We run advertising space in shopping malls and airports, and visitors walk past fixed screens.
We need a mobile advertising display robot that drives itself among them indoors, 60 a year.

1. Show three portrait pictures at once, each at least 450 x 800 mm, so that people on every side see one.
2. Show a separate line of text, at least 400 mm long, to the people it approaches, and play announcements.
3. Pass openings 850 mm wide and 1,900 mm high, and turn on the spot within a 1,100 mm circle.
4. Weigh no more than 220 kg.
5. Run 9 hours on a charge, and recharge unattended within 6 hours. Our docks have a flat front 700 mm high, with two sprung contacts 84 mm apart, 140 mm above the floor, giving up to 30 V and 25 A.
6. Travel at 0.8 m/s, climb ramps of 4 degrees and cross lift sills 8 mm high.
7. Stop by itself for people ahead and behind. If it still touches someone ahead at a creep, it must stop on contact, at any height from 100 to 340 mm.
8. Have emergency stops at the front and rear, at least 500 mm above the floor. One person must be able to push it away with flat batteries.
9. Stay upright on a level floor when someone leans on it with 150 N at a height of 1.5 m.
10. Stay connected by mobile network and Wi-Fi.
11. Work in dusty halls at 10 to 35 °C.
12. Let us change batteries, fuses, drives and computers with the robot on its wheels and the screens in place.

The maker will be a general equipment builder that machines, moulds, casts, prints, cuts, forms, welds and paints, in house or through local suppliers, and buys in electronics.

**Design reasoning**

**What the hall asks of it**

I design for 180 kg, a weight of 1,766 N. Three cases size the drive and the frame: a 4 degree ramp, a 150 N lean at 1.5 m, and a ridge that leaves the robot on its two drive wheels, with 883 N on each.

**From three pictures down to the floor**

1. **A three-sided column.** Three screens in a row, even at the smallest picture, are 3 x 450 = 1,350 mm wide and miss the 850 mm opening. A square column fits, but shows people behind it a blank side. I set one screen forward and two sideways, turned about 31 degrees to the rear. Each is a bought 40 inch display, with a picture of about 498 x 886 mm behind 514 x 926 mm of glass.

2. **Two driven wheels near the middle.** Driven wheels at the rear, 275 mm behind the middle, would swing the front corners round a circle of about 1,450 mm. With the axle 20 mm ahead of the middle, the farthest corner is 498 mm away and the circle is about 1,000 mm. Four 63 mm casters, 550 mm apart lengthwise and 510 mm across, keep the robot level.

3. **Sprung drive wheels.** Six rigid contacts would leave a driven wheel hanging at a sill. Each wheel sits on a 165 mm swing arm that moves 5 degrees, or 14 mm, each way. A spring of 5.3 N/mm, compressed by 55 mm, presses it down with 290 N. The pivot is only 50 mm above the floor, so a wheel's pull changes its load by 50/165 = 0.3 of that pull.

4. **Hub motors.** Motors inboard of the arms would take the batteries' place: two packs fill the middle 292 mm between sills 310 mm apart. Motors inside the 140 mm wheels leave it free.
   - The ramp needs 1,766 x sin 4° = 123 N, plus about 35 N of rolling drag at 2%. That is 5.5 N m a wheel, against 7 N m rated.
   - On the ridge, the axle bends at the arm's face: 883 N x 46 mm over 423 mm³ gives 96 MPa, before the motor maker's bore for the lead and the notch where the flats end. The maker must confirm the axle for this load.

5. **Weight low, column on legs.** A 6 mm floor plate, 30 x 30 x 2 mm tubes and a 6 mm deck are welded and bolted into a box with the packs at the bottom. Three legs carry the column from the deck, so the faceted shoulder carries nothing and can come off. If each leg took a third of the lean alone, its foot would see 50 N x 1,089 mm / 1,810 mm³ = 30 MPa, low for S235, which yields at 235 MPa.

6. **The whole nose is the bumper.** A contact strip feels only its own height. Here the nose, from 20 to 379 mm, floats 20 mm on four shoulder screws in acetal guides, with a switch behind each. If it ended at 60 mm, level with the skirts, a toe could pass under it, with a caster as little as 65 mm behind. At 20 mm it still clears the 8 mm sill and a ramp's 137 x tan 4° = 10 mm. Four springs hold it forward with 64 N in all. A stop from 0.25 m/s takes an estimated 18 mm. That spares only 2 mm, so it must be measured, down a ramp too, and the creep slowed or the stroke lengthened if it takes more.

7. **Looking ahead for anything faster.** A safety lidar looks out through a slot from 119 to 166 mm. Its 600 mm field covers an estimated 320 mm stop from 1 m/s. It hangs from the deck, so a knock on the nose doesn't move it. Three range sensors watch the rear and two look down for a drop there. Reverse and close-quarters travel are held to 0.25 m/s.

8. **Energy.** Displays, computers, lights and other small loads take 244 W, losses 20 W, and driving and brakes 64 W for 60% of the time, or 38 W on average: 302 W. Two packs of 1,536 Wh, used to 90%, last 3,072 x 0.9 / 302 = 9.1 hours. Brass pads on the rear door meet the dock. The rear stop button is sunk 26 mm, since on the surface it would strike the dock first.

9. **Covers that lift off.** Skirts and rear corners slide onto pegs, and the rear panel drops over its pegs; screws only lock them. Forked hooks spot-welded inside keep screw heads off the faces.

10. **Air, sound and radio.** Two filtered fans blow in at the door and one draws out at the top. Carrying away 264 W at a 10 K rise takes 264 / (1,200 x 10) = 0.022 m³/s. The antennas stand above the steel crown under a 3 mm ABS cap, which passes radio. A 512 x 120 mm bar display and two speakers face forward.

**Sixty a year with little tooling**

- Chassis and column frame: S235 plate, laser-cut, and sawn tube, welded. The holes in post caps, shelf tabs, panel lugs, pivot lugs and pedestal feet are drilled after welding, so that they line up.
- Base covers and nose: 1.5 mm DC01, laser-cut, folded where needed and powder coated. Straight bends need no dies of their own.
- Shoulder and front panel: 2 mm 5052, with the shoulder's fixed seams welded and ground.
- Swing arms and clamps: milled 6061. Spring seats and cups: turned 6061. Pivot pins: turned C45.
- Guides and pad carrier: milled acetal, which slides on the rods and insulates the pads.
- Camera bezels: printed ASA. Speaker domes: spun aluminium.
- Bought: hub motors, casters, packs, displays, lidar, cameras, computers, drives, safety relay, fans and switches.

**Cables that move**

Each motor lead loops up beside its arm and is clipped behind the loop. Camera and nose-light leads have slack for the 20 mm stroke. Display power and light leads rise through a 200 mm opening in the deck. The three displays' video leads and the antenna leads start above it, and all of these enter the column through a 220 mm opening in its base. The signal board's supply has a two-pin plug of wider pitch, which fits no outlet: with the outlets' plug, a swap would bypass the board's fuse.

**Order of assembly**

1. Weld and coat the chassis; fit casters, drive modules and wheel guards.
2. Fit the lower switches and sensors, then the electronics shelf on rubber mounts.
3. Bolt on the deck with its servo drive, lidar and upper bumper brackets.
4. Slide on the nose.
5. Bolt on pedestal and column; hang the displays, then fit corners and cap.
6. Slide the shoulder on from the rear and swing in the front panel.
7. Hang the base's covers, slide in the packs and close the door.

Steps 6 and 7 reverse with the column standing. Packs and fuses are reached through the door, drives and boards behind the skirts, and player and router through the front panel.

**Check against the brief**

1. Pictures: met, about 498 x 886 mm against 450 x 800, three.
2. Text and sound: met, 512 mm bar for a 400 mm line, and two speakers.
3. Size: met. Width 740 of 850 mm, height 1,723 of 1,900 mm over the cap screws, turning circle about 1,000 of 1,100 mm.
4. Mass: met at 180 of 220 kg. It may come out as heavy as 192 kg, so the first one is weighed.
5. Running time: to be tested over a full day, since the calculated 9.1 hours, if it drives 60% of the time, leave almost no margin. Driving without a pause at full brightness, it would last only 3,072 x 0.9 / 328 = 8.4 hours. On routes that keep it driving for more than 60% of the time, the media player therefore dims the screens until they take a quarter less, 45 W, which gives at least 3,072 x 0.9 / 283 = 9.8, to be tested too. Packs fade with use, so the screens must later dim on every route. With 60% driving, 302 - 45 = 257 W then needs packs that still hold 257 x 9 / 0.9 = 2,570 Wh. Charging: 120 Ah / 25 A = 4.8 hours, plus the final taper and what the robot itself draws meanwhile, to be tested with the screens off. Docking unattended isn't shown: the rear sensors trip for the dock as for a person, so the safety relay needs a rule that lets the robot creep in and leave without a reset by hand.
6. Speed: met, 1 m/s forward against 0.8. Ramp: met, 5.5 of 7 N m, with a grip of 79 / 306 = 0.26, which rubber exceeds on a dry hard floor. Sill: missed at a creep. The rear caster pair carries at least 620 N, so an 8 mm step needs 620 x 21 / 23.5 = 554 N of push or more, and the motors peak at 514 N. From 0.5 m/s momentum should carry it over, to be tested; in reverse, at 0.25 m/s, it may fail. Larger casters and harder wheel springs must cure this, sized by the tyres' grip; they cost height, swivel room and steadiness under a lean.
7. Stopping: to be tested for people. On contact it is missed at the lidar slot, from 119 to 166 mm, which something thinner than 47 mm can enter without touching the nose's front. The nose must close in round the beam as far as the lidar's maker allows, and a short lidar field that stays on at a creep must stop the robot for whatever still enters, to be tested with a rod as thin as a finger. There is no contact bumper at the rear. One must go in, wired to the safety relay. It must carry the pads on springs that the dock's contacts can't press in, since once tripped it waits for a reset by hand. Behind the nose, the covers still end at 60 mm. When the robot turns or reverses, a toe can pass under them, with a wheel less than 50 mm behind, so they must reach down to 20 mm too.
8. Stops: met, at 826 mm on the right front corner and 585 mm behind, both above 500. The front one faces sideways, so reaching it from the left is to be tested. A key switch releases the brakes from a separate reserve battery; the pushing force is to be tested.
9. Lean: met on an estimated centre of mass 26 mm behind the middle and 550 mm up. With the casters turned the worst way, the front pair begins to lift at (1,766 x 0.229 - 660 x 0.275) / 1.5 = 149 N, just short of the lean, because the sprung wheels push up too, with 580 N from their springs and about 80 N of their own weight. The robot tips only once the drive wheels also leave the floor, at about 1,766 x 0.2 / 1.5 = 235 N. A tilt test must confirm it, with the larger casters and harder springs fitted.
10. Radio: to be tested.
11. Heat and dust: to be tested at 35 °C with loaded filters.
12. Service: met for batteries and fuses, which come out through the door. Taking drives and computers out past the posts is to be tested.

One more weak spot remains. A drop ahead is seen only by the cameras, which aren't in the stop circuit. Sensors wired to the safety relay must watch the floor ahead, far enough out for the 320 mm stop.

The model that follows doesn't yet have the larger casters and harder wheel springs, the slot closed in round the beam with its short lidar field, the rear bumper, the skirts and rear covers that reach down to 20 mm, the sensors for the floor ahead or the relay's rule for docking, and each of these holds up its release.

design.py (build123d, millimetres) builds the pieces and their assembly, and ends with product, the parts list, where each made piece names the folder of its shop programs. Its other words: bodies: what moves as one, the first standing still; joins: how the copies of a body hold; joints: a tree, each at 0 in the pose drawn; stops: copies that meet at the end of a range; followers: pushed along until they touch; rolls: how it runs on the floor; springs: their two ends; cables: drawn only; order: each copy with the way it comes from, and how far; show: about six seconds of the product at work; along: threaded on before the wire is fixed; yearly: how many are made in a year; spec: the ratings, loads, sizes and flows of such a product; turn: leaves its place by turning; drives: what moves each axis. Part 1 of 4:

FILE: design.py
"""Mobile advertising robot: three portrait screens on a faceted shoulder and a differential-drive base.

The robot faces -x and its left side is -y. Covers and plates that occur once share the robot's origin, on the floor under its middle.
"""
import math

from build123d import *


X, Y, Z = Vector(1, 0, 0), Vector(0, 1, 0), Vector(0, 0, 1)
SIDES = (-1, 1)  # left, right
LOW = (Align.CENTER, Align.CENTER, Align.MIN)
HIGH = (Align.CENTER, Align.CENTER, Align.MAX)

# Outer shape
HEIGHT = 1720
HALF_LENGTH, HALF_WIDTH = 392, 370
SIDE_X, END_Y = 292, 280  # where the cut corners of the base begin
SKIRT_Z, NOSE_Z, BELT_Z, COLLAR_Z = 60, 379, 405, 773
SLOT_X, SLOT_LOW, SLOT_HIGH = -182, 119, 166
TOE_Z = 20  # the nose's lower edge keeps toes from the casters, and clears sills and ramps
FRONT_X, FRONT_Y = -156, 270  # the column's front face
KNEE_X, KNEE_Y = -37, 281  # where its side faces begin
TAIL_X, TAIL_Y = 410, 10  # the narrow flat where they end
HEEL, HIP = (290, 364), (389, 274)  # the shoulder's foot at the rear corner
CREASE_LAND = 7  # the shoulder's two creases end this far apart

# Stock
SKIN, ALU, PLATE, RING, THICK = 1.5, 2, 4, 5, 6
SHELF_T, CAP_T = 3, 3
TUBE, TUBE_WALL, TUBE_R = 30, 2, 4
CLEAR = {3: 3.4, 4: 4.5, 5: 5.5, 6: 6.6, 8: 9}  # ISO 273, medium
CLINCH, STANDOFF_HOLE = {4: (5.4, 7.9), 5: (6.4, 8.7)}, 4.2  # self-clinching nuts: hole and body

# Covers' flanges, seams and screws
SEAM, RELIEF = 0.9, 2
TOP_FLANGE, TOP_SCREW_IN = 36, 24
LOW_FLANGE, PANEL_FOOT, SHOULDER_LIP = 26, 52, 16
STUD_L, STUD_FOOT_D, STUD_FOOT_T = 12, 9, 1
PEG_HOLE = 9.4  # goes over an M5 cap head
HOOK_W, HOOK_LEG, HOOK_PLAY, HOOK_PEG = 40, 20, 1, 12
SKIRT_HOOKS, CORNER_HOOKS, REAR_HOOK_Y, REAR_HOOK_Z = (-200, 0, 200), (-30, 30), 182, 355
COVER_SLIDE, COVER_DROP = 14, 7
COVER_TOP = BELT_Z - 1  # the base's covers end a seam below the shoulder
PANEL_SEAM, PANEL_SCREW_IN, PANEL_SCREW_Y, PANEL_SWING = 1, 40, 300, 12
SHOULDER_SCREW_X = (-140, 70, 240)

# Chassis
FLOOR_LOW = SKIRT_Z + SKIN + HOOK_PLAY
FLOOR_Z = FLOOR_LOW + THICK
EDGE_IN = 3.5
SILL_Y, SILL_LENGTH = 170, 690
SILL_Z = FLOOR_Z + TUBE
DECK_Z = BELT_Z
DECK_LOW = DECK_Z - THICK
POST_LENGTH = DECK_LOW - THICK - SILL_Z
CROSS_LENGTH = 2 * SILL_Y - TUBE
FRONT_POST_X, REAR_POST_X = -125, 330
PANEL_LUG_L = 38
DECK_WINDOWS = [((235, 0), (100, 240)), *(((x, s * y), size) for x, y, size in [(-130, 275, (110, 90)), (-195, 125, (70, 110))] for s in SIDES)]  # place, size
DUCT_X, DECK_DUCT_D, COLUMN_DUCT_D = 60, 200, 220

# Drive wheels
AXLE_X, WHEEL_Y = -20, 298
WHEEL_D, TYRE_W, RIM_D, TREAD_BLOCKS = 140, 46, 112, 24
AXLE_Z = WHEEL_D / 2
AXLE_D, AXLE_FLATS = 17, 14
BRAKE_D, BRAKE_W = 80, 18
GUARD_L, GUARD_W, GUARD_H, GUARD_SCREWS = 168, 62, 96, (194, 36)

# Swing arms and springs. The arms lead from low pivots, so that a wheel's pull changes its load by only 0.3 of that pull
ARM_Y, ARM_W, ARM_LENGTH, ARM_SWING = 236, 32, 165, 5
PIVOT_X, PIVOT_Z = AXLE_X + ARM_LENGTH, 50
ARM_TOP, ARM_TAIL, ARM_TAIL_T, ARM_HUB_R = 112, 76, 12.5, 16
CLAMP_L, CLAMP_T, CLAMP_GAP, CLAMP_PITCH = 60, 20, 0.6, (32, 17)
NOTCH_W = AXLE_D + 0.2
PIN_D, PIN_PLAY, PIN_HEAD_D, PIN_HEAD_T, CLIP_D, CLIP_T = 16, 0.04, 22, 4, 12, 1.3
BUSH_D, BUSH_L, BUSH_FLANGE = 20, 12, 2
FORK_W = ARM_W + 2 * BUSH_FLANGE + 1
PIN_GRIP = FORK_W + 2 * THICK + 0.8
PIN_LENGTH = PIN_GRIP + 5
LUG_W, LUG_R = 52, 16
SPRING_D, SPRING_WIRE, SPRING_COILS, SPRING_FREE, SPRING_FITTED = 42, 4, 9, 148, 93
SEAT_D, SEAT_T, SPIGOT_D, SPIGOT_H, ANVIL_D, ANVIL_H = 44, 8, 32, 10, 22, 40
SEAT_BORE, SEAT_THREAD, CLAMP_THREAD, BUFFER_THREAD, ROD_THREAD = 26, 13, 15, 11, 18
ARM_RADII = (16, 15, 20, 20, 3, 9, 3, 3, 20)
CUP_T, CUP_NOSE, ADJUSTER_D, ADJUSTER_L, ADJUSTER_IN = 6, 30, 12, 100, 13
BUFFER_D, BUFFER_H = 20, 16
SPRING_Z = ARM_TOP + SEAT_T
OUTRIGGER_Z, OUTRIGGER_L = 250, 75
SLEEVE_D, SLEEVE_WALL, SLEEVE_L = 18, 2.5, TUBE - 2 * TUBE_WALL - 0.5
STOP_X, STOP_W, STOP_PITCH = AXLE_X - 64, 30, 20  # the rebound stop
STOP_SCREW_X = STOP_X - 50

# Casters
CASTER_X, CASTER_Y = 275, 255
CASTER_D, CASTER_W, CASTER_TRAIL = 63, 30, 20
CASTER_H, CASTER_PLATE, CASTER_PITCH, CASTER_PLATE_T = 88, 80, 60, 3
CASTER_WELL_D, TOWER_L, TOWER_OUT = 116, 132, 45

# Bumper: the whole nose, with its cameras, floats on four rods and is the foremost part at every height of the base
BUMPER_TRAVEL, BUMPER_Y, BUMPER_Z, UPPER_ROD_Y, BRACKET_Z = 20, 125, 86, 230, 335
NOSE_Y = HALF_WIDTH - SKIN - 4  # the nose ends short of the skirts, to slide back between them
NOSE_X = -SIDE_X - (HALF_WIDTH - NOSE_Y) * (HALF_LENGTH - SIDE_X) / (HALF_WIDTH - END_Y)
RIB_TOE, RIB_SPINE, RIB_LOW, RIB_HIGH, RIB_TOP = 3.5, 32, 95, 200, 400  # the ribs toe in, so that the nose can swing when it is hit on a corner
TONGUE_X, TONGUE_LIP = -SIDE_X + 6, 12
BOSS_D, BOSS_L = 18, 16
BOSS_X = -HALF_LENGTH + SKIN
ROD_D, ROD_L, ROD_HEAD, ROD_H = 10, 50, 7, BUMPER_Z - FLOOR_Z
GUIDE_L, GUIDE_W, GUIDE_H, GUIDE_PITCH, GUIDE_THREAD = 12, 44, 48, 28, 21
GUIDE_BORE, GUIDE_RISE = ROD_D + 2, 0.9  # each rod lies in the bottom of its bore
GUIDE_X = BOSS_X + BOSS_L + ROD_L - GUIDE_L / 2
RETURN_D, RETURN_WIRE, RETURN_COILS, RETURN_FREE, RETURN_FITTED = 15, 1.2, 8, 54, ROD_L - GUIDE_L
SWITCH, SWITCH_PITCH, PLUNGER_D, PLUNGER_OUT = (50, 22, 30), 36, 10, 24
PLUNGER_X = BOSS_X + BOSS_L + ROD_L + ROD_HEAD
SWITCH_X = PLUNGER_X + PLUNGER_OUT + SWITCH[0] / 2
BRACKET_W, BRACKET_WEB_X, BRACKET_TOP, BRACKET_SCREW_IN, BRACKET_PITCH = 56, -228, 36, 24, 32

# Nose
CAMERA_Y, CAMERA_Z, BEZEL_L, BEZEL_W, BEZEL_RIM, BEZEL_PROUD = 156, 310, 182, 48, 4, 4
LENSES = [(-70, 8), (-39, 16), (22, 28), (66, 20)]  # place along the camera, diameter
CAMERA_DEPTH, CAMERA_STUDS, CAMERA_SCREWS, BEZEL_T = 30, 204, 90, 3
LIDAR_X, LIDAR_D, LIDAR_LOW = -336, 54, 143  # set back by the nose's stroke
LIDAR_TOP, LIDAR_BODY, LIDAR_SCREWS, LIDAR_PLAY = 231, 60, (40, 40), 3
LIDAR_MOUNT_W, LIDAR_MOUNT_Z, LIDAR_WEB_X = 100, 254, -250
LEVELLERS = [(-20, -41), (-20, 41), (44, 0)]  # from the lidar's axis
COVER_STUD_X, COVER_STUDS = -210, 92
GLOW_W, GLOW_T, GLOW_IN, GLOW_SHORT = 6, 3, 4, 18

# Front panel, measured up its slope
BAR_L, BAR_W, BAR_AT, GLASS = 512, 120, 301, 4
BAR_STUDS = (400, 148)
DOME_D, DOME_H, DOME_EDGE, DOME_Y, DOME_AT = 98, 11, 5, 259, 74
DOME_T, DOME_FLANGE_D, SPEAKER_SCREWS, BAFFLE_T = 1.5, 114, 88, 8
SOUND_GAP, SOUND_HOLE_D, SOUND_HOLES = 4, 5.5, 36  # sound leaves through the dome's wall and the gap round it
DOME_SEAT = ALU + BAFFLE_T

# Column
DISPLAY_W, DISPLAY_BEZEL = 518, 2
DISPLAY_LOW, DISPLAY_HIGH = 783, 1713  # 2.5 clear of the tail trim at each end
DISPLAY_Z = (DISPLAY_LOW + DISPLAY_HIGH) / 2
LIGHT_W, LIGHT_LOW, LIGHT_HIGH, LIGHT_AT = 13, 876, 1636, 56
LIP = 10
# Its frame
DISPLAY_DEPTH, VESA = 40, 200  # VESA MIS-F 200 x 200, M6
LEGS = [(-50, -SILL_Y), (-50, SILL_Y), (REAR_POST_X, 0)]
FOOT_L, FOOT_W, FOOT_PITCH = 90, 44, 64
PEDESTAL_Z = COLLAR_Z + PANEL_SEAM
LEG_LENGTH = PEDESTAL_Z - THICK - DECK_Z - THICK
BASE_Z = PEDESTAL_Z + RING
CAP_LOW = HEIGHT - CAP_T
SPACER_H = 15
CROWN_Z = CAP_LOW - SKIN - SPACER_H
MAST_LENGTH = CROWN_Z - RING - BASE_Z
COLLAR_FLANGE, COLLAR_SCREW_IN, COLLAR_PITCH, CORNER_BOLTS = 34, 20, 340, (52, 86)
RAIL_W, RAIL_FLANGE, RAIL_TAB, RAIL_SCREW_IN, RAIL_PLAY, RAIL_GROMMET = 44, 28, 32, 20, 2, 8
TAIL_SCREW_X, TAIL_BOLTS = 365, (300, 44)  # the column's two rear bolts: x and pitch
FAN, FAN_T, FAN_PITCH, FAN_BORE = 120, 25, 105, 114  # standard 120 mm fan frame
CROWN_FAN = (-10, 0)
ANTENNAS = [(130, -35), (130, 35)]
VENT_L, VENT_W, VENT_PITCH, VENT_COUNT = 104, 5, 11, 10

# Rear
HATCH_W, HATCH_HIGH, DOOR_LAP, DOOR_SCREW_Z = 310, 365, 22, (110, 330)
DOOR_FAN_Y, DOOR_FAN_Z, DOOR_SENSOR_Z, FILTER_T = 66, 250, 340, 6
DOOR_X = HALF_LENGTH + SKIN
REAR_Y, SENSOR_Z, SWITCH_Z, SOCKET_Z = 225, 140, 310, 230
DROP_SENSORS = [(366, s * 250) for s in SIDES]
SENSOR_D, BUTTON_D = 18, 22  # M18 barrel of IEC 60947-5-2; 22.3 panel hole of IEC 60947-5-1
KEY_W, KEY_REACH = 3.2, 24.1  # that hole's key recess
STOP_BUTTON_Y, STOP_BUTTON_AT, WELL_W, WELL_DEPTH, FRONT_STOP_Z = -55, 180, 80, 26, 826
PAD_Z, PAD_Y, PAD_L, PAD_W, PAD_T, PAD_SCREWS = 140, 42, 64, 30, 5, 40
TERMINAL_D, TERMINAL_L, TERMINAL_SINK, LUG_T, LUG_L, WAVE_T = 10, 12, 11.2, 1, 20, 0.5
CARRIER_L, CARRIER_W, CARRIER_T, CARRIER_SCREWS, POCKET_DEEP = 200, 46, 10, 178, 2

# Supply and electronics
BATTERY, BATTERY_X, BATTERY_Y = (350, 140, 170), 25, 76
HOLD_W, HOLD_LIP, HOLD_SCREWS = 50, 50, (381, 30)
FOAM_L, FOAM_T, FOAM_SQUEEZE = 40, 4, 1.3
TAB_Z, TAB_L, ISOLATOR_H = 262, 60, 15
SHELF_LOW = TAB_Z + THICK + ISOLATOR_H
SHELF_Z = SHELF_LOW + SHELF_T
SHELF_X, SHELF_W = (-165, 312), 302
ISOLATORS = [(x, s * (SILL_Y - TUBE)) for x in (FRONT_POST_X + 30, REAR_POST_X - 30) for s in SIDES]
EAR, EAR_T, PLUG = 12, 3, 5
LEAD_D, LEAD_CLIP_X, LEAD_CLIP_Y, LEAD_CLIP_TAB = 7, 100, 209, 14  # each motor's lead is clipped down behind its loop
LEAD_Z = FLOOR_Z + LEAD_D / 2 + 2.5
STANDOFF_H, PCB_T, PCB_MARGIN = 12, 1.6, 5
PCB_Z = SHELF_LOW + STANDOFF_H
UNITS = {
    "Tape sensor": ((-215, 0, FLOOR_LOW), (30, 160, -17), Y),
    "Navigation computer": ((-60, -75, SHELF_Z), (150, 110, 48), X),
    "Safety relay": ((98, -75, SHELF_Z), (80, 110, 45), Y),
    "Converter": ((85, 80, SHELF_Z), (70, 110, 35), Y),
    "Contactor": ((172, 80, SHELF_Z), (50, 70, 45), Y),
    "Bus block": ((252, 80, SHELF_Z), (60, 110, 28), Y),
    "Servo drive": ((200, -265, DECK_LOW), (150, 96, -31), X),
    "Release unit": ((20, -290, DECK_LOW), (110, 80, -45), X),
    "Regulator": ((70, 285, DECK_LOW), (130, 70, -40), X),
    "Dock relay": ((240, 260, DECK_LOW), (64, 44, -30), X),
    "Media player": ((70, -240, DECK_Z), (180, 120, 45), X),
    "Router": ((70, 210, DECK_Z), (116, 96, 36), X),
    "Amplifier": ((-120, 0, DECK_Z), (60, 100, 26), Y),
}
RELAY_ROWS = [["right upper bumper", "right lower bumper", "front stop", "coil"], ["power", "rear stop", "right drop", "right range"], ["lidar", "reset", "left drop", "door range"],
              ["computer", "release", "drive", "left range"], ["left upper bumper", "left lower bumper"]]
# Their sockets, from the middle of the case's foot
SOCKETS = {
    "Tape sensor": {},
    "Navigation computer": {"left camera": (-40, 30, -X), "lidar": (-20, 30, -X), "right camera": (20, 30, -X), "router": (40, 30, -X),
                            "power": (42, 32, X), "link": (22, 32, X), "relay": (-10, 32, X), "can": (-42, 32, X)},
    "Safety relay": {name: (20 * k - 30, 44 - 22 * n, Z) for n, row in enumerate(RELAY_ROWS) for k, name in enumerate(row)},
    "Converter": {"in": (22, 40, Z), "computer": (-22, -42, Z), "board": (-22, 14, Z), "player": (-22, -14, Z), "router": (22, -14, Z)},
    "Contactor": {"in": (10, 22, Z), "out": (10, -22, Z), "coil": (-14, 0, Z)},
    "Bus block": {"plus 1": (18, -44, Z), "minus 1": (18, -26, Z), "plus 2": (18, -8, Z), "minus 2": (18, 10, Z), "to switch": (18, 28, Z), "from switch": (18, 46, Z),
                  "drive": (-18, -44, Z), "converter": (-18, -22, Z), "contactor": (-18, 0, Z), "board": (-18, 22, Z), "dock": (-18, 44, Z)},
    "Servo drive": {"plus": (55, 30, -Z), "minus": (55, 8, -Z), "left": (-20, -25, -Z), "right": (15, -25, -Z), "can": (15, 30, -Z), "stop": (-20, 30, -Z), "brakes": (-58, -25, -Z)},
    "Release unit": {"power": (-5, 26, -Z), "relay": (18, 26, -Z), "brakes": (42, 0, -Z), "switch": (42, -24, -Z)},
    "Regulator": {"in": (48, -18, -Z), "out": (18, -18, -Z)},
    "Dock relay": {"plus": (22, -10, -Z), "minus": (22, 10, -Z), "socket": (2, 0, -Z), "out": (-20, 0, -Z)},
    "Media player": {"left": (60, 24, Y), "front": (-20, 24, Y), "right": (30, 24, Y), "bar": (-50, 24, Y), "audio": (-75, 24, Y), "power": (-35, 24, Y), "router": (8, 24, Y)},
    "Router": {"power": (-20, 16, -Y), "computer": (-45, 16, -Y), "player": (8, 24, -Y), "cellular": (28, 16, -Y), "wifi": (46, 16, -Y)},
    "Amplifier": {"left": (-15, -35, Z), "right": (-15, 35, Z), "audio": (15, -30, Z), "power": (15, 30, Z)},
}
POWER_BOARD, POWER_BOARD_AT = (150, 90), (228, -70)  # its fuses and the bus block's lie just inside the door
POWER_PLUGS = {"in": (60, -32), "front": (-55, 28), "left": (-33, 28), "right": (-11, 28), "amplifier": (11, 28), "relay": (33, 28), "release": (55, 28)}
SIGNAL_BOARD, SIGNAL_BOARD_AT = (120, 90), (-50, 75)
SIGNAL_PLUGS = {"left light": (-40, 37), "right light": (-26, 37), "tail light": (-12, 37), "nose light": (2, 37), "left fan": (16, 37), "right fan": (30, 37), "crown fan": (44, 37),
                "left range": (-4, -37), "door range": (18, -37), "right range": (40, -37), "tape": (-26, -37), "link": (-46, -18), "power": (-46, 12)}


def place(point, z=Z, x=None):
    """A frame at a point, by its z and x."""
    z = Vector(z).normalized()
    return Location(Plane(Vector(point), x_dir=x if x is not None else Y.cross(z) if abs(z.Y) < 0.9 else X, z_dir=z))


def grid(dx, dy, x=0, y=0):
    return [(x + a * dx / 2, y + b * dy / 2) for a in SIDES for b in SIDES]


def level(points, z):
    return [Vector(x, y, z) for x, y in points]


def whole(left_half):
    """A plan from its left half, anticlockwise."""
    return [*left_half, *((x, -y) for x, y in reversed(left_half))]


def rim(corners):
    return list(zip(corners, [*corners[1:], corners[0]]))


def facing(corners):
    return sum((a.cross(b) for a, b in rim(corners)), Vector()).normalized()


def set_back(corners, by):
    """A flat outline with each edge moved inward; by gives one distance, or one for each edge."""
    corners = [Vector(c) for c in corners]
    by = by if isinstance(by, list) else [by] * len(corners)
    inward = [facing(corners).cross(b - a).normalized() for a, b in rim(corners)]
    moved = []
    for k, corner in enumerate(corners):
        c = inward[k - 1].dot(inward[k])
        moved.append(corner + (inward[k - 1] * (by[k - 1] - c * by[k]) + inward[k] * (by[k] - c * by[k - 1])) / (1 - c * c))
    return moved


def in_line(first, second):
    way = (first[1] - first[0]).normalized()
    low, high = sorted((p - first[0]).dot(way) for p in second)
    return all((p - first[0]).cross(way).length < 1e-4 for p in second) and min(high, (first[1] - first[0]).length) - max(low, 0) > 1


def folded(t, inside, *panels, seams=(), reliefs=()):
    """A sheet of thickness t from the corners of its panels on one face; the metal of the first lies toward the point inside.
    Panels that share an edge are bent there with an inner radius of t. seams: (panel, corner, corner, gap) is a cut edge, set back by the gap.
    reliefs: corners where two bends meet, and both end short."""
    panels = [[Vector(c) for c in panel] for panel in panels]
    cut = lambda k, edge: [gap for n, a, b, gap in seams if n == k and in_line(edge, (Vector(a), Vector(b)))]
    if facing(panels[0]).dot(Vector(inside) - panels[0][0]) > 0:
        panels[0].reverse()
    links = []
    for k in range(1, len(panels)):
        n, hinge, root = next((n, e, f) for n in range(k) for e in rim(panels[n]) for f in rim(panels[k]) if in_line(e, f) and not cut(n, e) + cut(k, f))
        if (hinge[1] - hinge[0]).dot(root[1] - root[0]) > 0:
            panels[k].reverse()
        links.append((n, rim(panels[n]).index(hinge), k, next(j for j, f in enumerate(rim(panels[k])) if in_line(hinge, f))))
    gaps = [[sum(cut(k, edge)) for edge in rim(panel)] for k, panel in enumerate(panels)]
    bends = []
    for n, i, k, j in links:
        a, b = rim(panels[n])[i]
        turn, angle = facing(panels[n]).cross(facing(panels[k])).normalized(), facing(panels[n]).get_angle(facing(panels[k]))
        radius = 2 * t if turn.dot(b - a) > 0 else -t
        gaps[n][i] = gaps[k][j] = abs(radius) * math.tan(math.radians(angle / 2))
        bends.append((turn, angle, radius))
    flats = [set_back(panel, gap) for panel, gap in zip(panels, gaps)]
    with BuildPart() as sheet:
        for flat in flats:
            extrude(Face(Wire.make_polygon(flat)), amount=t, dir=-facing(flat))
        for (n, i, k, j), (turn, angle, radius) in zip(links, bends):
            (a, b), normal = rim(flats[n])[i], facing(flats[n])
            way = (b - a).normalized()
            low, high = sorted((p - a).dot(way) for p in rim(flats[k])[j])
            a, b = a + way * max(low, 0), a + way * min(high, (b - a).length)
            a, b = (p + way * s * RELIEF * any((p - corner).length < 5 * t for corner in reliefs) for p, s in [(a, 1), (b, -1)])
            add(Solid.revolve(Face(Wire.make_polygon([a, b, b - normal * t, a - normal * t])), angle, Axis(a - normal * radius, turn)))
    return sheet.part


def flange(a, b, inward, width, mitres=(0, 0)):
    """The corners of a flange on the edge a to b; its ends lean in by the mitre angles."""
    a, b = Vector(a), Vector(b)
    way = (b - a).normalized()
    across = (Vector(inward) - way * Vector(inward).dot(way)).normalized() * width
    first, last = (way * width * math.tan(math.radians(m)) for m in mitres)
    return [a, b, b + across - last, a + across + first]


def holes(d, points, axis=Z, reach=8):
    """Cuts holes through the sheet or wall at these points."""
    with Locations(*[place(p, axis) for p in points]):
        Cylinder(d / 2, 2 * reach, mode=Mode.SUBTRACT)


def keyed_holes(*frames):
    """Cuts the panel holes of buttons and switches, each with its key recess along y."""
    d = BUTTON_D + 0.3
    with Locations(*frames):
        Cylinder(d / 2, 8, mode=Mode.SUBTRACT)
        Box(KEY_W, KEY_REACH - d / 2, 8, align=(Align.CENTER, Align.MIN, Align.CENTER), mode=Mode.SUBTRACT)


def outline(corners, radius=0):
    with BuildSketch() as plan:
        Polygon(*[(Vector(c).X, Vector(c).Y) for c in corners], align=None)
        if radius:
            fillet(plan.vertices(), radius)
    return plan.sketch


def turned(points):
    """A solid of revolution about z from (radius, z) corners."""
    with BuildPart() as part:
        with BuildSketch(Plane.XZ) as section:
            Polygon(*points, align=None)
        revolve(section.sketch, axis=Axis.Z)
    return part.part


# Plans, faces and patterns that several pieces share
BASE_PLAN = whole([(-HALF_LENGTH, -END_Y), (-SIDE_X, -HALF_WIDTH), (SIDE_X, -HALF_WIDTH), (HALF_LENGTH, -END_Y)])
COLUMN_PLAN = whole([(FRONT_X, -FRONT_Y), (KNEE_X, -KNEE_Y), (TAIL_X, -TAIL_Y)])


def wall_frame(a, b, z):
    """A frame in the middle of a wall of a plan: x along it, y up, z outward."""
    a, b = Vector(*a, z), Vector(*b, z)
    return place((a + b) / 2, (b - a).cross(Z), b - a)


def spot(frame, x=0, y=0, z=0):
    return (frame * Pos(x, y, z)).position


def out_of(frame):
    return Plane(frame).z_dir


def shoulder_corners(side):
    """Front, knee and tail at the column; toe, heel and hip at the base."""
    return [Vector(x, side * y, z) for x, y, z in [(FRONT_X, FRONT_Y, COLLAR_Z), (KNEE_X, KNEE_Y, COLLAR_Z), (TAIL_X, TAIL_Y, COLLAR_Z),
                                                    (-SIDE_X, HALF_WIDTH, BELT_Z), (*HEEL, BELT_Z), (*HIP, BELT_Z)]]


def corner_spot(side, along, inward, z):
    """A point by its distances along a corner flat of the column and in from it."""
    front, knee = shoulder_corners(side)[:2]
    way = (knee - front).normalized()
    return front + way * along + way.cross(Z) * side * inward + Z * (z - COLLAR_Z)


CORNER_LENGTH = math.dist(BASE_PLAN[2], BASE_PLAN[3])
CORNER_FRAMES = [wall_frame(*rim(BASE_PLAN)[k], 0) for k in (2, 4)]
DISPLAY_FRAMES = [wall_frame(*rim(COLUMN_PLAN)[k], DISPLAY_Z) for k in (5, 1, 3)]  # front, left, right
FRONT_FRAME = place((-SIDE_X, 0, BELT_Z), (BELT_Z - COLLAR_Z, 0, FRONT_X + SIDE_X), -Y)
LEDGE_FRAME = place((-HALF_LENGTH, 0, NOSE_Z), (NOSE_Z - BELT_Z, 0, HALF_LENGTH - SIDE_X), -Y)
BACK_FRAME = place((HIP[0], 0, BELT_Z), (COLLAR_Z - BELT_Z, 0, HIP[0] - TAIL_X), Y)
CAMERA_FRAMES = [place((-HALF_LENGTH, s * CAMERA_Y, CAMERA_Z), -X, -Y) for s in SIDES]
DOME_FRAMES = [FRONT_FRAME * Pos(-s * DOME_Y, DOME_AT) for s in SIDES]
BAR_FRAME = FRONT_FRAME * Pos(0, BAR_AT)
HUB_FRAMES = [place((AXLE_X, s * WHEEL_Y, AXLE_Z), Y * s, X) for s in SIDES]
CASTERS = grid(2 * CASTER_X, 2 * CASTER_Y)
CASTER_BOLTS = [p for x, y in CASTERS for p in grid(CASTER_PITCH, CASTER_PITCH, x, y)]
POSTS = [(x, s * SILL_Y) for x in (FRONT_POST_X, AXLE_X, REAR_POST_X) for s in SIDES]
FOOT_BOLTS = [(x, y + s * FOOT_PITCH / 2) for x, y in LEGS for s in SIDES]


def on_rear(y, z, x=HALF_LENGTH):
    return place((x, y, z), X, Y)


def hook(wall, along, z, leg):
    """A hook's frame on a wall of the base: x points out of the robot, z along the hook's leg."""
    frame = wall_frame(*rim(BASE_PLAN)[wall], 0)
    return place(spot(frame, along, z, -TOP_SCREW_IN), leg, out_of(frame))


def sliding_cover(wall, side, upper, lower):
    """Hooks by their places along the cover, from front to rear. It slides forward, which takes a peg into each hook."""
    home = Plane(wall_frame(*rim(BASE_PLAN)[wall], 0)).x_dir * side
    hooks = [hook(wall, -side * u, z, leg) for places, z, leg in [(upper, DECK_LOW - HOOK_PLAY, -Z), (lower, FLOOR_Z, Z)] for u in places]
    return {"hooks": hooks, "pegs": [f.position + home * HOOK_PEG for f in hooks], "screws": [hooks[-1].position], "off": [home * -COVER_SLIDE, Plane(hooks[0]).x_dir * 80]}


def hanging_cover(wall):
    """It drops over two pegs on the floor plate and two on the rear posts' lugs."""
    hooks = [hook(wall, s * REAR_HOOK_Y, z, Z) for z in (REAR_HOOK_Z, FLOOR_Z) for s in SIDES]
    return {"hooks": hooks, "pegs": [f.position - Y * s * HOOK_PEG for f, s in zip(hooks, SIDES * 2)], "screws": [f.position for f in hooks[2:]], "off": [Z * COVER_DROP, X * 80]}


# Each cover of the base stands on the floor plate and stays on its pegs; screws from above only lock it
COVERS = {"Left skirt-1": sliding_cover(1, -1, SKIRT_HOOKS, SKIRT_HOOKS[::2]), "Right skirt-1": sliding_cover(5, 1, SKIRT_HOOKS, SKIRT_HOOKS[::2]),
          "Rear corner-1": sliding_cover(2, -1, CORNER_HOOKS, CORNER_HOOKS[:1]), "Rear corner-2": sliding_cover(4, 1, CORNER_HOOKS, CORNER_HOOKS[:1]), "Rear panel-1": hanging_cover(3)}


def cover_spots(kind, z):
    """The covers' pegs or screws at one level."""
    return [(p.X, p.Y) for cover in COVERS.values() for p in cover[kind] if abs(p.Z - z) < 2 * HOOK_PLAY]


def shoulder_screws(side):
    return [(x, side * (HALF_WIDTH - TOP_SCREW_IN)) for x in SHOULDER_SCREW_X]


def face_screws(frame, pitch, inward):
    return [(p.X, p.Y) for p in (spot(frame, s * pitch / 2, 0, -inward) for s in SIDES)]


def corner_bolts(side):
    return [(p.X, p.Y) for p in (corner_spot(side, along, COLLAR_SCREW_IN, 0) for along in CORNER_BOLTS)]


def ears(name):
    """A unit's two screws, from the middle of its case."""
    _, (length, width, _), way = UNITS[name]
    return [way * s * (abs(Vector(length, width).dot(way)) + EAR) / 2 for s in SIDES]


def unit_screws(z):
    """The screws of all units that stand on one level."""
    return [Vector(at) + ear for name, (at, _, _) in UNITS.items() if at[2] == z for ear in ears(name)]


def board_screws(size, at=(0, 0)):
    return grid(size[0] - 2 * PCB_MARGIN, size[1] - 2 * PCB_MARGIN, *at)


PANEL_SCREWS = [(-SIDE_X + PANEL_SCREW_IN, s * PANEL_SCREW_Y) for s in SIDES]
SHOULDER_SCREWS = shoulder_screws(-1) + shoulder_screws(1)
PANEL_PEGS = face_screws(DISPLAY_FRAMES[0], COLLAR_PITCH, COLLAR_SCREW_IN)
CORNER_PEGS = corner_bolts(-1) + corner_bolts(1)
COLLAR_BOLTS = [*FOOT_BOLTS[:4], *((TAIL_BOLTS[0], s * TAIL_BOLTS[1] / 2) for s in SIDES)]
CLIP_SCREWS = [(LEAD_CLIP_X, s * (LEAD_CLIP_Y - LEAD_CLIP_TAB)) for s in SIDES]
RAIL_SCREWS = [p for f in DISPLAY_FRAMES for p in face_screws(f, VESA, DISPLAY_DEPTH + RAIL_SCREW_IN)]
SPACERS = [*CORNER_PEGS, (TAIL_SCREW_X, 0)]
HOLD_BOLTS = [(BATTERY_X + k * HOLD_SCREWS[0] / 2, s * BATTERY_Y + n * HOLD_SCREWS[1] / 2) for k in SIDES for s in SIDES for n in SIDES]
GUARD_BOLTS = [p for s in SIDES for p in grid(*GUARD_SCREWS, AXLE_X, s * WHEEL_Y)]
GUIDE_FEET = [(s * y, z) for y, z in [(BUMPER_Y, FLOOR_Z), (UPPER_ROD_Y, BRACKET_Z)] for s in SIDES]  # y, z
GUIDE_BOLTS = [(GUIDE_X, y + k * GUIDE_PITCH / 2) for y, _ in GUIDE_FEET for k in SIDES]
SWITCH_BOLTS = [(SWITCH_X, y + k * SWITCH_PITCH / 2) for y, _ in GUIDE_FEET for k in SIDES]
BRACKET_BOLTS = [(web + BRACKET_SCREW_IN, y + k * BRACKET_PITCH / 2) for web, y in [(BRACKET_WEB_X, -UPPER_ROD_Y), (BRACKET_WEB_X, UPPER_ROD_Y), (LIDAR_WEB_X, 0)] for k in SIDES]
LEVEL_BOLTS = [(LIDAR_X + x, y) for x, y in LEVELLERS]
STOP_BOLTS = [(STOP_SCREW_X + k * STOP_PITCH / 2, s * ARM_Y) for s in SIDES for k in SIDES]
BOARD_POSTS = [*board_screws(POWER_BOARD, POWER_BOARD_AT), *board_screws(SIGNAL_BOARD, SIGNAL_BOARD_AT)]
DOOR_SCREWS = [(s * (HATCH_W + DOOR_LAP) / 2, z) for s in SIDES for z in DOOR_SCREW_Z]  # y, z
DOOR_FANS = [(s * DOOR_FAN_Y, DOOR_FAN_Z) for s in SIDES]  # y, z
PANEL_FRAMES = MAIN_SWITCH_FRAME, CHARGE_SOCKET_FRAME, RESET_FRAME, RELEASE_FRAME = [on_rear(s * REAR_Y, z) for s in (1, -1) for z in (SWITCH_Z, SOCKET_Z)]
WELL_FRAME = BACK_FRAME * Pos(STOP_BUTTON_Y, STOP_BUTTON_AT)
TAPE_LEAD = (UNITS["Tape sensor"][0][0], -50)


# Chassis: a weldment of laser-cut plate and square tube
def make_floor_plate():
    nose_in, cheek_in = SKIN + BUMPER_TRAVEL, BUMPER_TRAVEL - 2  # the front edge is the bumper's lower stop
    with BuildPart() as plate:
        extrude(Pos(0, 0, FLOOR_LOW) * outline(set_back(BASE_PLAN, [cheek_in, *[EDGE_IN] * 5, cheek_in, nose_in]), 6), amount=THICK)
        holes(CASTER_WELL_D, level(CASTERS, FLOOR_Z))
        for side in SIDES:  # wells for each wheel and its arm
            arm_in, arm_out, wheel_out = ARM_Y - FORK_W / 2, ARM_Y + FORK_W / 2, WHEEL_Y + TYRE_W / 2 + 8
            front, rear, end = AXLE_X - WHEEL_D / 2 - 10, AXLE_X + WHEEL_D / 2 + 10, PIVOT_X + LUG_W / 2
            bay = [(AXLE_X - 32, arm_in), (AXLE_X - 32, SILL_Y + TUBE / 2), (AXLE_X + 32, SILL_Y + TUBE / 2), (AXLE_X + 32, arm_in)]  # for the spring and the motor's lead
            well = [(front, arm_in), *bay, (end, arm_in), (end, arm_out), (rear, arm_out), (rear, wheel_out), (front, wheel_out)]
            extrude(outline([(x, side * y) for x, y in well], 4), amount=FLOOR_Z, dir=Z, mode=Mode.SUBTRACT)
        holes(SENSOR_D + 0.3, level(DROP_SENSORS, FLOOR_Z))
        holes(12, level([TAPE_LEAD], FLOOR_Z))
        holes(6, level([*HOLD_BOLTS, *STOP_BOLTS], FLOOR_Z))
        holes(CLEAR[5], level(GUIDE_BOLTS[:4], FLOOR_Z))
        holes(5, level([*cover_spots("pegs", FLOOR_Z), *cover_spots("screws", FLOOR_Z), *CLIP_SCREWS, *GUARD_BOLTS], FLOOR_Z))
        holes(4, [*level(SWITCH_BOLTS[:4], FLOOR_Z), *unit_screws(FLOOR_LOW)])
    return plate.part


def square_tube(length):
    with BuildPart() as tube:
        with BuildSketch():
            RectangleRounded(TUBE, TUBE, TUBE_R)
            RectangleRounded(TUBE - 2 * TUBE_WALL, TUBE - 2 * TUBE_WALL, TUBE_R - TUBE_WALL, mode=Mode.SUBTRACT)
        extrude(amount=length)
    return tube.part


def make_sill():
    return square_tube(SILL_LENGTH)


def make_post():
    return square_tube(POST_LENGTH)


def make_cross_tube():
    with BuildPart() as tube:
        add(square_tube(CROSS_LENGTH))
        holes(10, [(0, TUBE / 2, (CROSS_LENGTH + s * FOOT_PITCH) / 2) for s in SIDES], Y)  # vents
    return tube.part


def make_outrigger():
    with BuildPart() as tube:
        add(square_tube(OUTRIGGER_L))
        holes(ADJUSTER_D + 0.5, [(0, 0, ARM_Y - SILL_Y - TUBE / 2)], Y, TUBE)
    return tube.part


def make_post_cap():
    with BuildPart() as cap:
        with BuildSketch():
            RectangleRounded(TUBE, TUBE, TUBE_R)
            Circle(6 / 2, mode=Mode.SUBTRACT)
        extrude(amount=THICK)
    return cap.part


def make_shelf_tab():
    with BuildPart() as tab:
        with BuildSketch():
            RectangleRounded(TAB_L + TUBE, TUBE, 3)
            Circle(5 / 2, mode=Mode.SUBTRACT)
        extrude(amount=THICK)
    return tab.part


def make_panel_lug():
    """Welded to a rear post; the peg that the rear panel hangs on stands at its origin."""
    post = REAR_POST_X + TUBE / 2 - HALF_LENGTH + TOP_SCREW_IN
    with BuildPart() as lug:
        with BuildSketch():
            with Locations((post + PANEL_LUG_L / 2, 0)):
                RectangleRounded(PANEL_LUG_L, TUBE, 3)
            Circle(5 / 2, mode=Mode.SUBTRACT)
        extrude(amount=-THICK)
    return lug.part


def make_caster_tower():
    top, inner = CASTER_H + PLATE, SILL_Y + TUBE / 2 - CASTER_Y
    roof = level([(-TOWER_L / 2, inner), (TOWER_L / 2, inner), (TOWER_L / 2, TOWER_OUT), (-TOWER_L / 2, TOWER_OUT)], top)
    with BuildPart() as tower:
        add(folded(PLATE, (0, 0, 0), roof, flange(roof[1], roof[2], -Z, top - FLOOR_Z), flange(roof[3], roof[0], -Z, top - FLOOR_Z)))
        holes(CLEAR[8], level(grid(CASTER_PITCH, CASTER_PITCH), top))
    return tower.part


def make_pivot_lug():
    with BuildPart() as lug:
        with BuildSketch() as shape:
            Polygon((LUG_W / 2, FLOOR_LOW - PIVOT_Z), (-LUG_W / 2, FLOOR_LOW - PIVOT_Z), (-LUG_R, -LUG_R), (LUG_R, -LUG_R), align=None)
            fillet(shape.vertices().group_by(Axis.Y)[0], 12)
            Circle(PIN_D / 2, mode=Mode.SUBTRACT)
        extrude(amount=THICK)
    return lug.part


def make_deck():
    front = TONGUE_X + BUMPER_TRAVEL  # the bumper's upper stop
    plan = set_back([(front, -HALF_WIDTH), *BASE_PLAN[2:6], (front, HALF_WIDTH)], [*[EDGE_IN] * 5, 0])
    with BuildPart() as deck:
        with BuildSketch(Plane.XY.offset(DECK_LOW)):
            add(outline(plan, 6))
            for at, size in DECK_WINDOWS:
                with Locations(at):
                    RectangleRounded(*size, 12, mode=Mode.SUBTRACT)
        extrude(amount=THICK)
        holes(DECK_DUCT_D, [(DUCT_X, 0, DECK_Z)])
        holes(CLEAR[6], level(POSTS, DECK_Z))
        holes(6, level(FOOT_BOLTS, DECK_Z))
        holes(CLEAR[5], level([*PANEL_SCREWS, *SHOULDER_SCREWS, *BRACKET_BOLTS], DECK_Z))
        holes(5, level(cover_spots("pegs", DECK_LOW), DECK_Z))
        holes(4, unit_screws(DECK_Z) + unit_screws(DECK_LOW))
    return deck.part


# Suspension. The arm has its origin on the axle, with z along it, y up and its pivot toward -x
def arm_side():
    top, low, face = ARM_TOP - AXLE_Z, PIVOT_Z - AXLE_Z - ARM_HUB_R, CLAMP_GAP / 2
    end, block = -ARM_LENGTH - ARM_HUB_R, CLAMP_L / 2 + 3
    hub = [(end, low + 2 * ARM_HUB_R), (end, low), (end + 2 * ARM_HUB_R, low)]
    corners = [*hub, (-block - 20, face), (block, face), (block, top - ARM_TAIL_T), (ARM_TAIL, top - ARM_TAIL_T), (ARM_TAIL, top), (-block, top)]
    with BuildSketch() as side:
        Polygon(*corners, align=None)
        for (x, y), radius in zip(corners, ARM_RADII):
            fillet(side.vertices().sort_by_distance((x, y, 0))[0], radius)
    return side.sketch


def make_swing_arm():
    with BuildPart() as arm:
        extrude(arm_side(), amount=ARM_W / 2, both=True)
        with Locations((-ARM_LENGTH, PIVOT_Z - AXLE_Z)):
            Hole(BUSH_D / 2)
        chamfer(arm.edges().filter_by(GeomType.CIRCLE).filter_by(lambda e: e.radius == BUSH_D / 2), 0.5)
        Box(NOTCH_W, AXLE_FLATS, ARM_W, mode=Mode.SUBTRACT)
        with Locations(place((0, CLAMP_GAP / 2, 0), -Y, X)):
            CounterBoreHole(CLEAR[6] / 2, 11 / 2, SEAT_BORE, ARM_TOP - AXLE_Z)
            with Locations(*grid(*CLAMP_PITCH)):
                Hole(6 / 2, CLAMP_THREAD)
    return arm.part


def make_axle_clamp():
    with BuildPart() as clamp:
        with BuildSketch(Plane.XY.offset(-CLAMP_GAP / 2)):
            RectangleRounded(CLAMP_L, ARM_W, 4)
            with Locations(*grid(*CLAMP_PITCH)):
                Circle(CLEAR[6] / 2, mode=Mode.SUBTRACT)
        extrude(amount=-CLAMP_T)
        Box(NOTCH_W, ARM_W, AXLE_FLATS, mode=Mode.SUBTRACT)
    return clamp.part


def make_pivot_pin():
    r, groove = (PIN_D - PIN_PLAY) / 2, CLIP_T + 0.05
    with BuildPart() as pin:
        Cylinder(PIN_HEAD_D / 2, PIN_HEAD_T, align=HIGH)
        Cylinder(r, PIN_LENGTH, align=LOW)
        chamfer(pin.edges().group_by(Axis.Z)[-1], 1)
        chamfer(pin.edges().group_by(Axis.Z)[0], 0.5)
        with BuildSketch(Plane.XY.offset(PIN_GRIP)):  # groove for a DIN 6799 12 clip
            Circle(r + 1)
            Circle(CLIP_D / 2, mode=Mode.SUBTRACT)
        extrude(amount=groove, mode=Mode.SUBTRACT)
    return pin.part


def make_spring_seat():
    with BuildPart() as seat:
        Cylinder(SEAT_D / 2, SEAT_T, align=LOW)
        Cylinder(SPIGOT_D / 2, SEAT_T + SPIGOT_H, align=LOW)
        chamfer(seat.edges().group_by(Axis.Z)[-1], 1)
        Cylinder(ANVIL_D / 2, ANVIL_H, align=LOW)
        chamfer(seat.edges().group_by(Axis.Z)[-1], 1)
        Hole(6 / 2, SEAT_THREAD)
    return seat.part


def make_spring_cup():
    # The upper spring seat. It hangs on an M12 rod whose two nuts set the wheel's preload
    with BuildPart() as cup:
        Cylinder(SEAT_D / 2, CUP_T, align=LOW)
        Cylinder(SPIGOT_D / 2, CUP_NOSE, align=HIGH)
        chamfer(cup.edges().group_by(Axis.Z)[0], 2)
        with Locations((0, 0, CUP_T)):
            Hole(ADJUSTER_D / 2, ROD_THREAD)
        with Locations((0, 0, -CUP_NOSE)):
            Hole(6 / 2, BUFFER_THREAD)
    return cup.part


def coil(outer, wire, length):
    with BuildPart() as spring:
        with BuildSketch():
            Circle(outer / 2)
            Circle(outer / 2 - wire, mode=Mode.SUBTRACT)
        extrude(amount=length)
    return spring.part


def make_crush_sleeve():
    # Stands in the outrigger, so that the adjuster's nuts clamp through solid steel
    return coil(SLEEVE_D, SLEEVE_WALL, SLEEVE_L)


def make_wheel_spring():
    return coil(SPRING_D, SPRING_WIRE, SPRING_FITTED)


def make_stop_plate():
    """Carries the rebound buffer, at its origin, from under the floor plate."""
    reach = STOP_X - STOP_SCREW_X
    with BuildPart() as plate:
        with BuildSketch():
            with Locations((reach / 2 + 4, 0)):
                RectangleRounded(reach + 36, STOP_W, 5)
            Circle(6 / 2, mode=Mode.SUBTRACT)
            with Locations(*[(reach + s * STOP_PITCH / 2, 0) for s in SIDES]):
                Circle(CLEAR[6] / 2, mode=Mode.SUBTRACT)
        extrude(amount=-THICK)
    return plate.part


# Batteries and electronics
HOLD_H = BATTERY[2] + FOAM_T - FOAM_SQUEEZE + SKIN


def make_battery_tray():
    # A channel along which the pack slides out through the door
    x, y, lip = HOLD_SCREWS[0] / 2 + 10, BATTERY[1] / 2 + 2 * SKIN + 0.5, 20
    pan = level([(-x, -y), (x, -y), (x, y), (-x, y)], 0)
    with BuildPart() as tray:
        add(folded(SKIN, Z, pan, flange(pan[0], pan[1], Z, lip), flange(pan[2], pan[3], Z, lip)))
        holes(CLEAR[6], level(grid(*HOLD_SCREWS), 0))
    return tray.part


def strip(t, width, stations, order, inside=(0, 0, 0)):
    """A strip along x, bent at its (x, z) stations; order lists its straights, each beside an earlier one."""
    panels = [[(a, -width / 2, u), (b, -width / 2, v), (b, width / 2, v), (a, width / 2, u)] for (a, u), (b, v) in zip(stations, stations[1:])]
    return folded(t, inside, *[panels[k] for k in order])


def hat(t, width, span, height, foot):
    """A bridge along x with its feet on z = 0; span and height are outer sizes."""
    return strip(t, width, [(-span / 2 - foot, t), (-span / 2, t), (-span / 2, height), (span / 2, height), (span / 2, t), (span / 2 + foot, t)], (2, 1, 3, 0, 4))


def make_wheel_guard():
    # Catches what the tyre throws up
    with BuildPart() as guard:
        add(hat(SKIN, GUARD_W, GUARD_L, GUARD_H, 22))
        holes(CLEAR[5], level(grid(*GUARD_SCREWS), 0))
    return guard.part


def make_battery_clamp():
    """A Z whose foot is screwed down at its origin, and whose lip reaches toward -x over the pack."""
    leg = (BATTERY[0] - HOLD_SCREWS[0]) / 2 + SKIN + 0.5
    with BuildPart() as clamp:
        add(strip(SKIN, HOLD_W, [(leg - HOLD_LIP, HOLD_H), (leg, HOLD_H), (leg, SKIN), (leg + 23, SKIN)], (0, 1, 2), (leg - HOLD_LIP, 0, 0)))
        with BuildSketch():  # slots set it against the pack
            with Locations(*[(0, s * HOLD_SCREWS[1] / 2) for s in SIDES]):
                SlotOverall(CLEAR[6] + 3, CLEAR[6])
        extrude(amount=SKIN, mode=Mode.SUBTRACT)
    return clamp.part


def make_battery_pad():
    with BuildPart() as pad:
        with BuildSketch():
            RectangleRounded(FOAM_L, HOLD_W - 4, 3)
        extrude(amount=FOAM_T)
    return pad.part


def make_shelf():
    with BuildPart() as shelf:
        with BuildSketch(Plane.XY.offset(SHELF_LOW)):
            with Locations((sum(SHELF_X) / 2, 0)):
                RectangleRounded(SHELF_X[1] - SHELF_X[0], SHELF_W, 8)
        extrude(amount=SHELF_T)
        holes(CLEAR[5], level(ISOLATORS, SHELF_Z))
        holes(STANDOFF_HOLE, level(BOARD_POSTS, SHELF_Z))
        holes(CLINCH[4][0], unit_screws(SHELF_Z))
    return shelf.part


def circuit_board(size):
    with BuildPart() as board:
        with BuildSketch():
            Rectangle(*size)
            with Locations(*board_screws(size)):
                Circle(3.2 / 2, mode=Mode.SUBTRACT)
        extrude(amount=PCB_T)
    return board.part


def make_power_board():
    return circuit_board(POWER_BOARD)


def make_signal_board():
    return circuit_board(SIGNAL_BOARD)


# The nose, which is the bumper
SLOT_PLAN = whole([(-HALF_LENGTH, -END_Y), (NOSE_X, -NOSE_Y), (SLOT_X, RIB_TOE - NOSE_Y)])
RIB_FRAMES = [place((*a, 0), (Vector(b) - Vector(a)).cross(Z), Vector(b) - Vector(a)) * Pos(0, 0, -SKIN * (a[1] < 0)) for a, b in [SLOT_PLAN[1:3], SLOT_PLAN[4:2:-1]]]
CHANNEL_W = LIDAR_D + 2 * LIDAR_PLAY  # the nose slides on over the lidar


def make_lower_nose():
    # The slot's floor, with three sides folded down and the slot's back wall folded up
    top = set_back(level(SLOT_PLAN, SLOT_LOW), [0, SKIN, 0, SKIN, 0, 0])
    drop, cheeks, seams = Z * (TOE_Z - SLOT_LOW), [], []
    for k, (a, b) in enumerate([(top[0], top[1]), (top[5], top[4])]):
        cheeks.append([a, b, b + drop, a + drop])
        seams += [(1, a, a + drop, SEAM), (2 + k, a, a + drop, SEAM)]
    with BuildPart() as nose:
        add(folded(SKIN, (0, 0, 0), top, flange(top[5], top[0], -Z, SLOT_LOW - TOE_Z), *cheeks, flange(top[2] + Y, top[3] - Y, Z, SLOT_HIGH - SLOT_LOW), seams=seams, reliefs=[top[0], top[5]]))
        with Locations((SLOT_X, 0, LIDAR_LOW - LIDAR_PLAY)):
            Box(8, CHANNEL_W, SLOT_HIGH - SLOT_LOW, align=LOW, mode=Mode.SUBTRACT)
    return nose.part


def make_nose_rib():
    # Ties the upper nose to the lower round the end of the slot, behind the skirt; x runs back from the nose's corner
    front, wall = 1.2, math.dist(*SLOT_PLAN[1:3])
    tail = wall + RIB_SPINE
    with BuildPart() as rib:
        extrude(outline([(front, RIB_LOW), (tail, RIB_LOW), (tail, RIB_HIGH), (8, RIB_TOP), (front, RIB_TOP), (front, SLOT_HIGH), (wall, SLOT_HIGH), (wall, SLOT_LOW), (front, SLOT_LOW)], 2), amount=SKIN)
    return rib.part


def make_bumper_boss():
    with BuildPart() as boss:
        Cylinder(BOSS_D / 2, BOSS_L, align=LOW)
        chamfer(boss.edges().group_by(Axis.Z)[-1], 0.5)
        Hole(8 / 2)
    return boss.part

def make_bumper_guide():
    # Its origin is on the rod, with z along it and y up. The lower pair carry the slot's floor under a foot
    with BuildPart() as guide:
        with BuildSketch():
            with Locations((0, GUIDE_H / 2 - ROD_H)):
                RectangleRounded(GUIDE_W, GUIDE_H, 3)
            with Locations((0, GUIDE_RISE)):
                Circle(GUIDE_BORE / 2, mode=Mode.SUBTRACT)
        extrude(amount=GUIDE_L / 2, both=True)
        chamfer(guide.edges().filter_by(GeomType.CIRCLE).filter_by(lambda e: e.radius == GUIDE_BORE / 2), 0.5)
        holes(5, [(s * GUIDE_PITCH / 2, -ROD_H, 0) for s in SIDES], Y, GUIDE_THREAD)
    return guide.part


def hanger(width, front, web, z):
    """A Z of plate under the deck: its shelf, at that height, reaches forward from the web."""
    with BuildPart() as bracket:
        add(strip(PLATE, width, [(front, z), (web, z), (web, DECK_LOW), (web + BRACKET_TOP, DECK_LOW)], (0, 1, 2)))
        holes(5, [(web + BRACKET_SCREW_IN, s * BRACKET_PITCH / 2, DECK_LOW) for s in SIDES])
    return bracket.part


def make_guide_bracket():
    # Carries an upper guide and its switch
    with BuildPart() as bracket:
        add(hanger(BRACKET_W, GUIDE_X - GUIDE_L, BRACKET_WEB_X, BRACKET_Z))
        holes(CLEAR[5], [(GUIDE_X, s * GUIDE_PITCH / 2, BRACKET_Z) for s in SIDES])
        holes(4, [(SWITCH_X, s * SWITCH_PITCH / 2, BRACKET_Z) for s in SIDES])
    return bracket.part


def make_bumper_spring():
    return coil(RETURN_D, RETURN_WIRE, RETURN_FITTED)


LEDGE_DEPTH = math.hypot(HALF_LENGTH - SIDE_X, BELT_Z - NOSE_Z)
LEDGE = [(-END_Y, 0), (END_Y, 0), (HALF_WIDTH, LEDGE_DEPTH), (-HALF_WIDTH, LEDGE_DEPTH)]
GLOW_LEAD = spot(LEDGE_FRAME, *set_back(LEDGE, [0, 0, LEDGE_DEPTH / 2, GLOW_IN + GLOW_W / 2])[3])  # under the strip


def make_upper_nose():
    # The ledge ends in a tongue, which slides under the front panel until its lip meets the deck
    top = NOSE_Z + (BELT_Z - NOSE_Z) * (NOSE_X + HALF_LENGTH) / (HALF_LENGTH - SIDE_X)
    low, brow, belt = ([Vector(x, s * y, z) for s in SIDES] for x, y, z in [(-HALF_LENGTH, END_Y, SLOT_HIGH), (-HALF_LENGTH, END_Y, NOSE_Z), (NOSE_X, NOSE_Y, top)])
    chin = [p + Z * (SLOT_HIGH - top) for p in belt]
    cheeks = [[low[k], chin[k], belt[k], brow[k]] for k in (0, 1)]
    seams = [seam for k in (0, 1) for seam in [(1 + k, brow[k], belt[k], 0), (3, brow[k], belt[k], SKIN + 0.3)]]
    tongue = flange(belt[0] + Y * 5, belt[1] - Y * 5, X, TONGUE_X - NOSE_X)
    with BuildPart() as nose:
        add(folded(SKIN, (0, 0, NOSE_Z), [low[0], low[1], brow[1], brow[0]], *cheeks, [brow[0], brow[1], belt[1], belt[0]], tongue, flange(*tongue[2:], -Z, TONGUE_LIP), seams=seams))
        with BuildSketch(*[Plane(f) for f in CAMERA_FRAMES]):
            SlotOverall(BEZEL_L + 0.8, BEZEL_W + 0.8)
        extrude(amount=-SKIN, mode=Mode.SUBTRACT)
        holes(4, [GLOW_LEAD], out_of(LEDGE_FRAME), 3)
    return nose.part


def make_slot_roof():
    # The left half, beside the lidar's channel; turned over, it is the right half
    front, corner, rear = set_back(SLOT_PLAN, [SKIN + 0.2, SKIN, -SKIN, SKIN, SKIN + 0.2, SKIN + 0.2])[:3]
    with BuildPart() as roof:
        extrude(outline([front, corner, rear, (rear.X, -CHANNEL_W / 2), (front.X, -CHANNEL_W / 2)]), amount=SKIN)
    return roof.part


def make_slot_cover():
    # Closes the channel behind the lidar
    top, rear = SLOT_HIGH + 2 * SKIN + STUD_FOOT_T, SLOT_X + 3 * SKIN
    with BuildPart() as cover:
        add(strip(SKIN, COVER_STUDS + 20, [(LIDAR_X + LIDAR_BODY / 2 + LIDAR_PLAY, top), (rear, top), (rear, LIDAR_LOW - 10)], (0, 1)))
        holes(CLEAR[4], [(COVER_STUD_X, s * COVER_STUDS / 2, top) for s in SIDES])
    return cover.part


def make_lidar_bracket():
    # The lidar hangs from the chassis, so a knock on the nose doesn't reach it
    with BuildPart() as bracket:
        add(hanger(LIDAR_MOUNT_W, LIDAR_X - LIDAR_BODY / 2, LIDAR_WEB_X, LIDAR_MOUNT_Z))
        holes(5, level(LEVEL_BOLTS, LIDAR_MOUNT_Z))
    return bracket.part


def make_lidar_plate():
    # Three screws, each with a nut on both sides, level the scan
    front, rear = -LIDAR_BODY / 2, LEVELLERS[2][0] + 10
    with BuildPart() as plate:
        with BuildSketch():
            with Locations(((front + rear) / 2, 0)):
                RectangleRounded(rear - front, LIDAR_MOUNT_W, 6)
        extrude(amount=PLATE)
        holes(CLEAR[4], level(grid(*LIDAR_SCREWS), 0))
        holes(CLEAR[5], level(LEVELLERS, 0))
    return plate.part


def make_camera_bezel():
    with BuildPart() as bezel:
        with BuildSketch(Plane.XY.offset(-SKIN)):
            RectangleRounded(CAMERA_STUDS + 20, BEZEL_W + 10, 8)
        extrude(amount=-BEZEL_T)
        with BuildSketch(Plane.XY.offset(-SKIN)):
            SlotOverall(BEZEL_L, BEZEL_W)
        extrude(amount=SKIN + BEZEL_PROUD)
        fillet(bezel.edges().group_by(Axis.Z)[-1], 1.5)
        with BuildSketch():
            SlotOverall(BEZEL_L - 2 * BEZEL_RIM, BEZEL_W - 2 * BEZEL_RIM)
        extrude(amount=10, both=True, mode=Mode.SUBTRACT)
        with Locations(*[(s * CAMERA_STUDS / 2, 0, -SKIN) for s in SIDES]):
            CounterBoreHole(CLEAR[4] / 2 + 0.15, STUD_FOOT_D / 2 + 0.4, STUD_FOOT_T + 0.25)
    return bezel.part


def make_camera_bracket():
    with BuildPart() as bracket:
        height = CAMERA_DEPTH - BEZEL_T
        add(hat(SKIN, 30, BEZEL_L - 2, height, 22))
        holes(CLEAR[4], [(s * CAMERA_SCREWS / 2, 0, height) for s in SIDES] + [(s * CAMERA_STUDS / 2, 0, 0) for s in SIDES])
        holes(16, [(0, 0, height)])
    return bracket.part


# The base's covers
def make_cover_hook():
    # Spot-welded inside a cover. A peg lies in one of its two forks, and the cover's screw goes through its origin
    wall = TOP_SCREW_IN - SKIN
    with BuildPart() as hook:
        add(strip(SKIN, HOOK_W, [(-12, 0), (wall, 0), (wall, HOOK_LEG)], (0, 1), (0, 0, HOOK_LEG)))
        with BuildSketch():
            Circle(CLEAR[5] / 2)
            with Locations(*[(0, s * HOOK_W / 2) for s in SIDES]):
                SlotCenterToCenter(HOOK_W - 2 * HOOK_PEG, PEG_HOLE, rotation=90)
        extrude(amount=SKIN, mode=Mode.SUBTRACT)
    return hook.part


def make_left_skirt():
    x = SIDE_X - SEAM
    corners = [(-x, SKIRT_Z), (x, SKIRT_Z), (x, COVER_TOP), (-x, COVER_TOP), (-x, SLOT_HIGH), (SLOT_X, SLOT_HIGH), (SLOT_X, SLOT_LOW), (-x, SLOT_LOW)]
    wall = [Vector(u, -HALF_WIDTH, z) for u, z in corners]
    with BuildPart() as skirt:  # its flange begins behind the nose's stroke
        add(folded(SKIN, (0, 0, 0), wall, flange(wall[0] + X * (BUMPER_TRAVEL + 5), wall[1], Y, LOW_FLANGE, (25, 25))))
    return skirt.part


def make_right_skirt():
    return mirror(make_left_skirt(), Plane.XZ)


def make_rear_corner():
    x = CORNER_LENGTH / 2 - SEAM
    wall = level([(-x, SKIRT_Z), (x, SKIRT_Z), (x, COVER_TOP), (-x, COVER_TOP)], 0)
    with BuildPart() as corner:
        add(folded(SKIN, -Z, wall, flange(wall[0], wall[1], -Z, LOW_FLANGE, (25, 25))))
    return corner.part


def make_rear_panel():
    # Its hatch is open down to the floor plate, for the packs
    with BuildPart() as panel:
        with BuildSketch(Plane.YZ.offset(HALF_LENGTH)):
            with Locations((0, (SKIRT_Z + COVER_TOP) / 2)):
                Rectangle(2 * (END_Y - SEAM), COVER_TOP - SKIRT_Z)
            with Locations((0, HATCH_HIGH / 2)):
                RectangleRounded(HATCH_W, HATCH_HIGH, 10, mode=Mode.SUBTRACT)
            with Locations(*DOOR_SCREWS):
                Circle(CLINCH[5][0] / 2, mode=Mode.SUBTRACT)
            with Locations(*[(s * REAR_Y, SENSOR_Z) for s in SIDES]):
                Circle(SENSOR_D / 2 + 0.15, mode=Mode.SUBTRACT)
        extrude(amount=-SKIN)
        keyed_holes(*PANEL_FRAMES)
    return panel.part
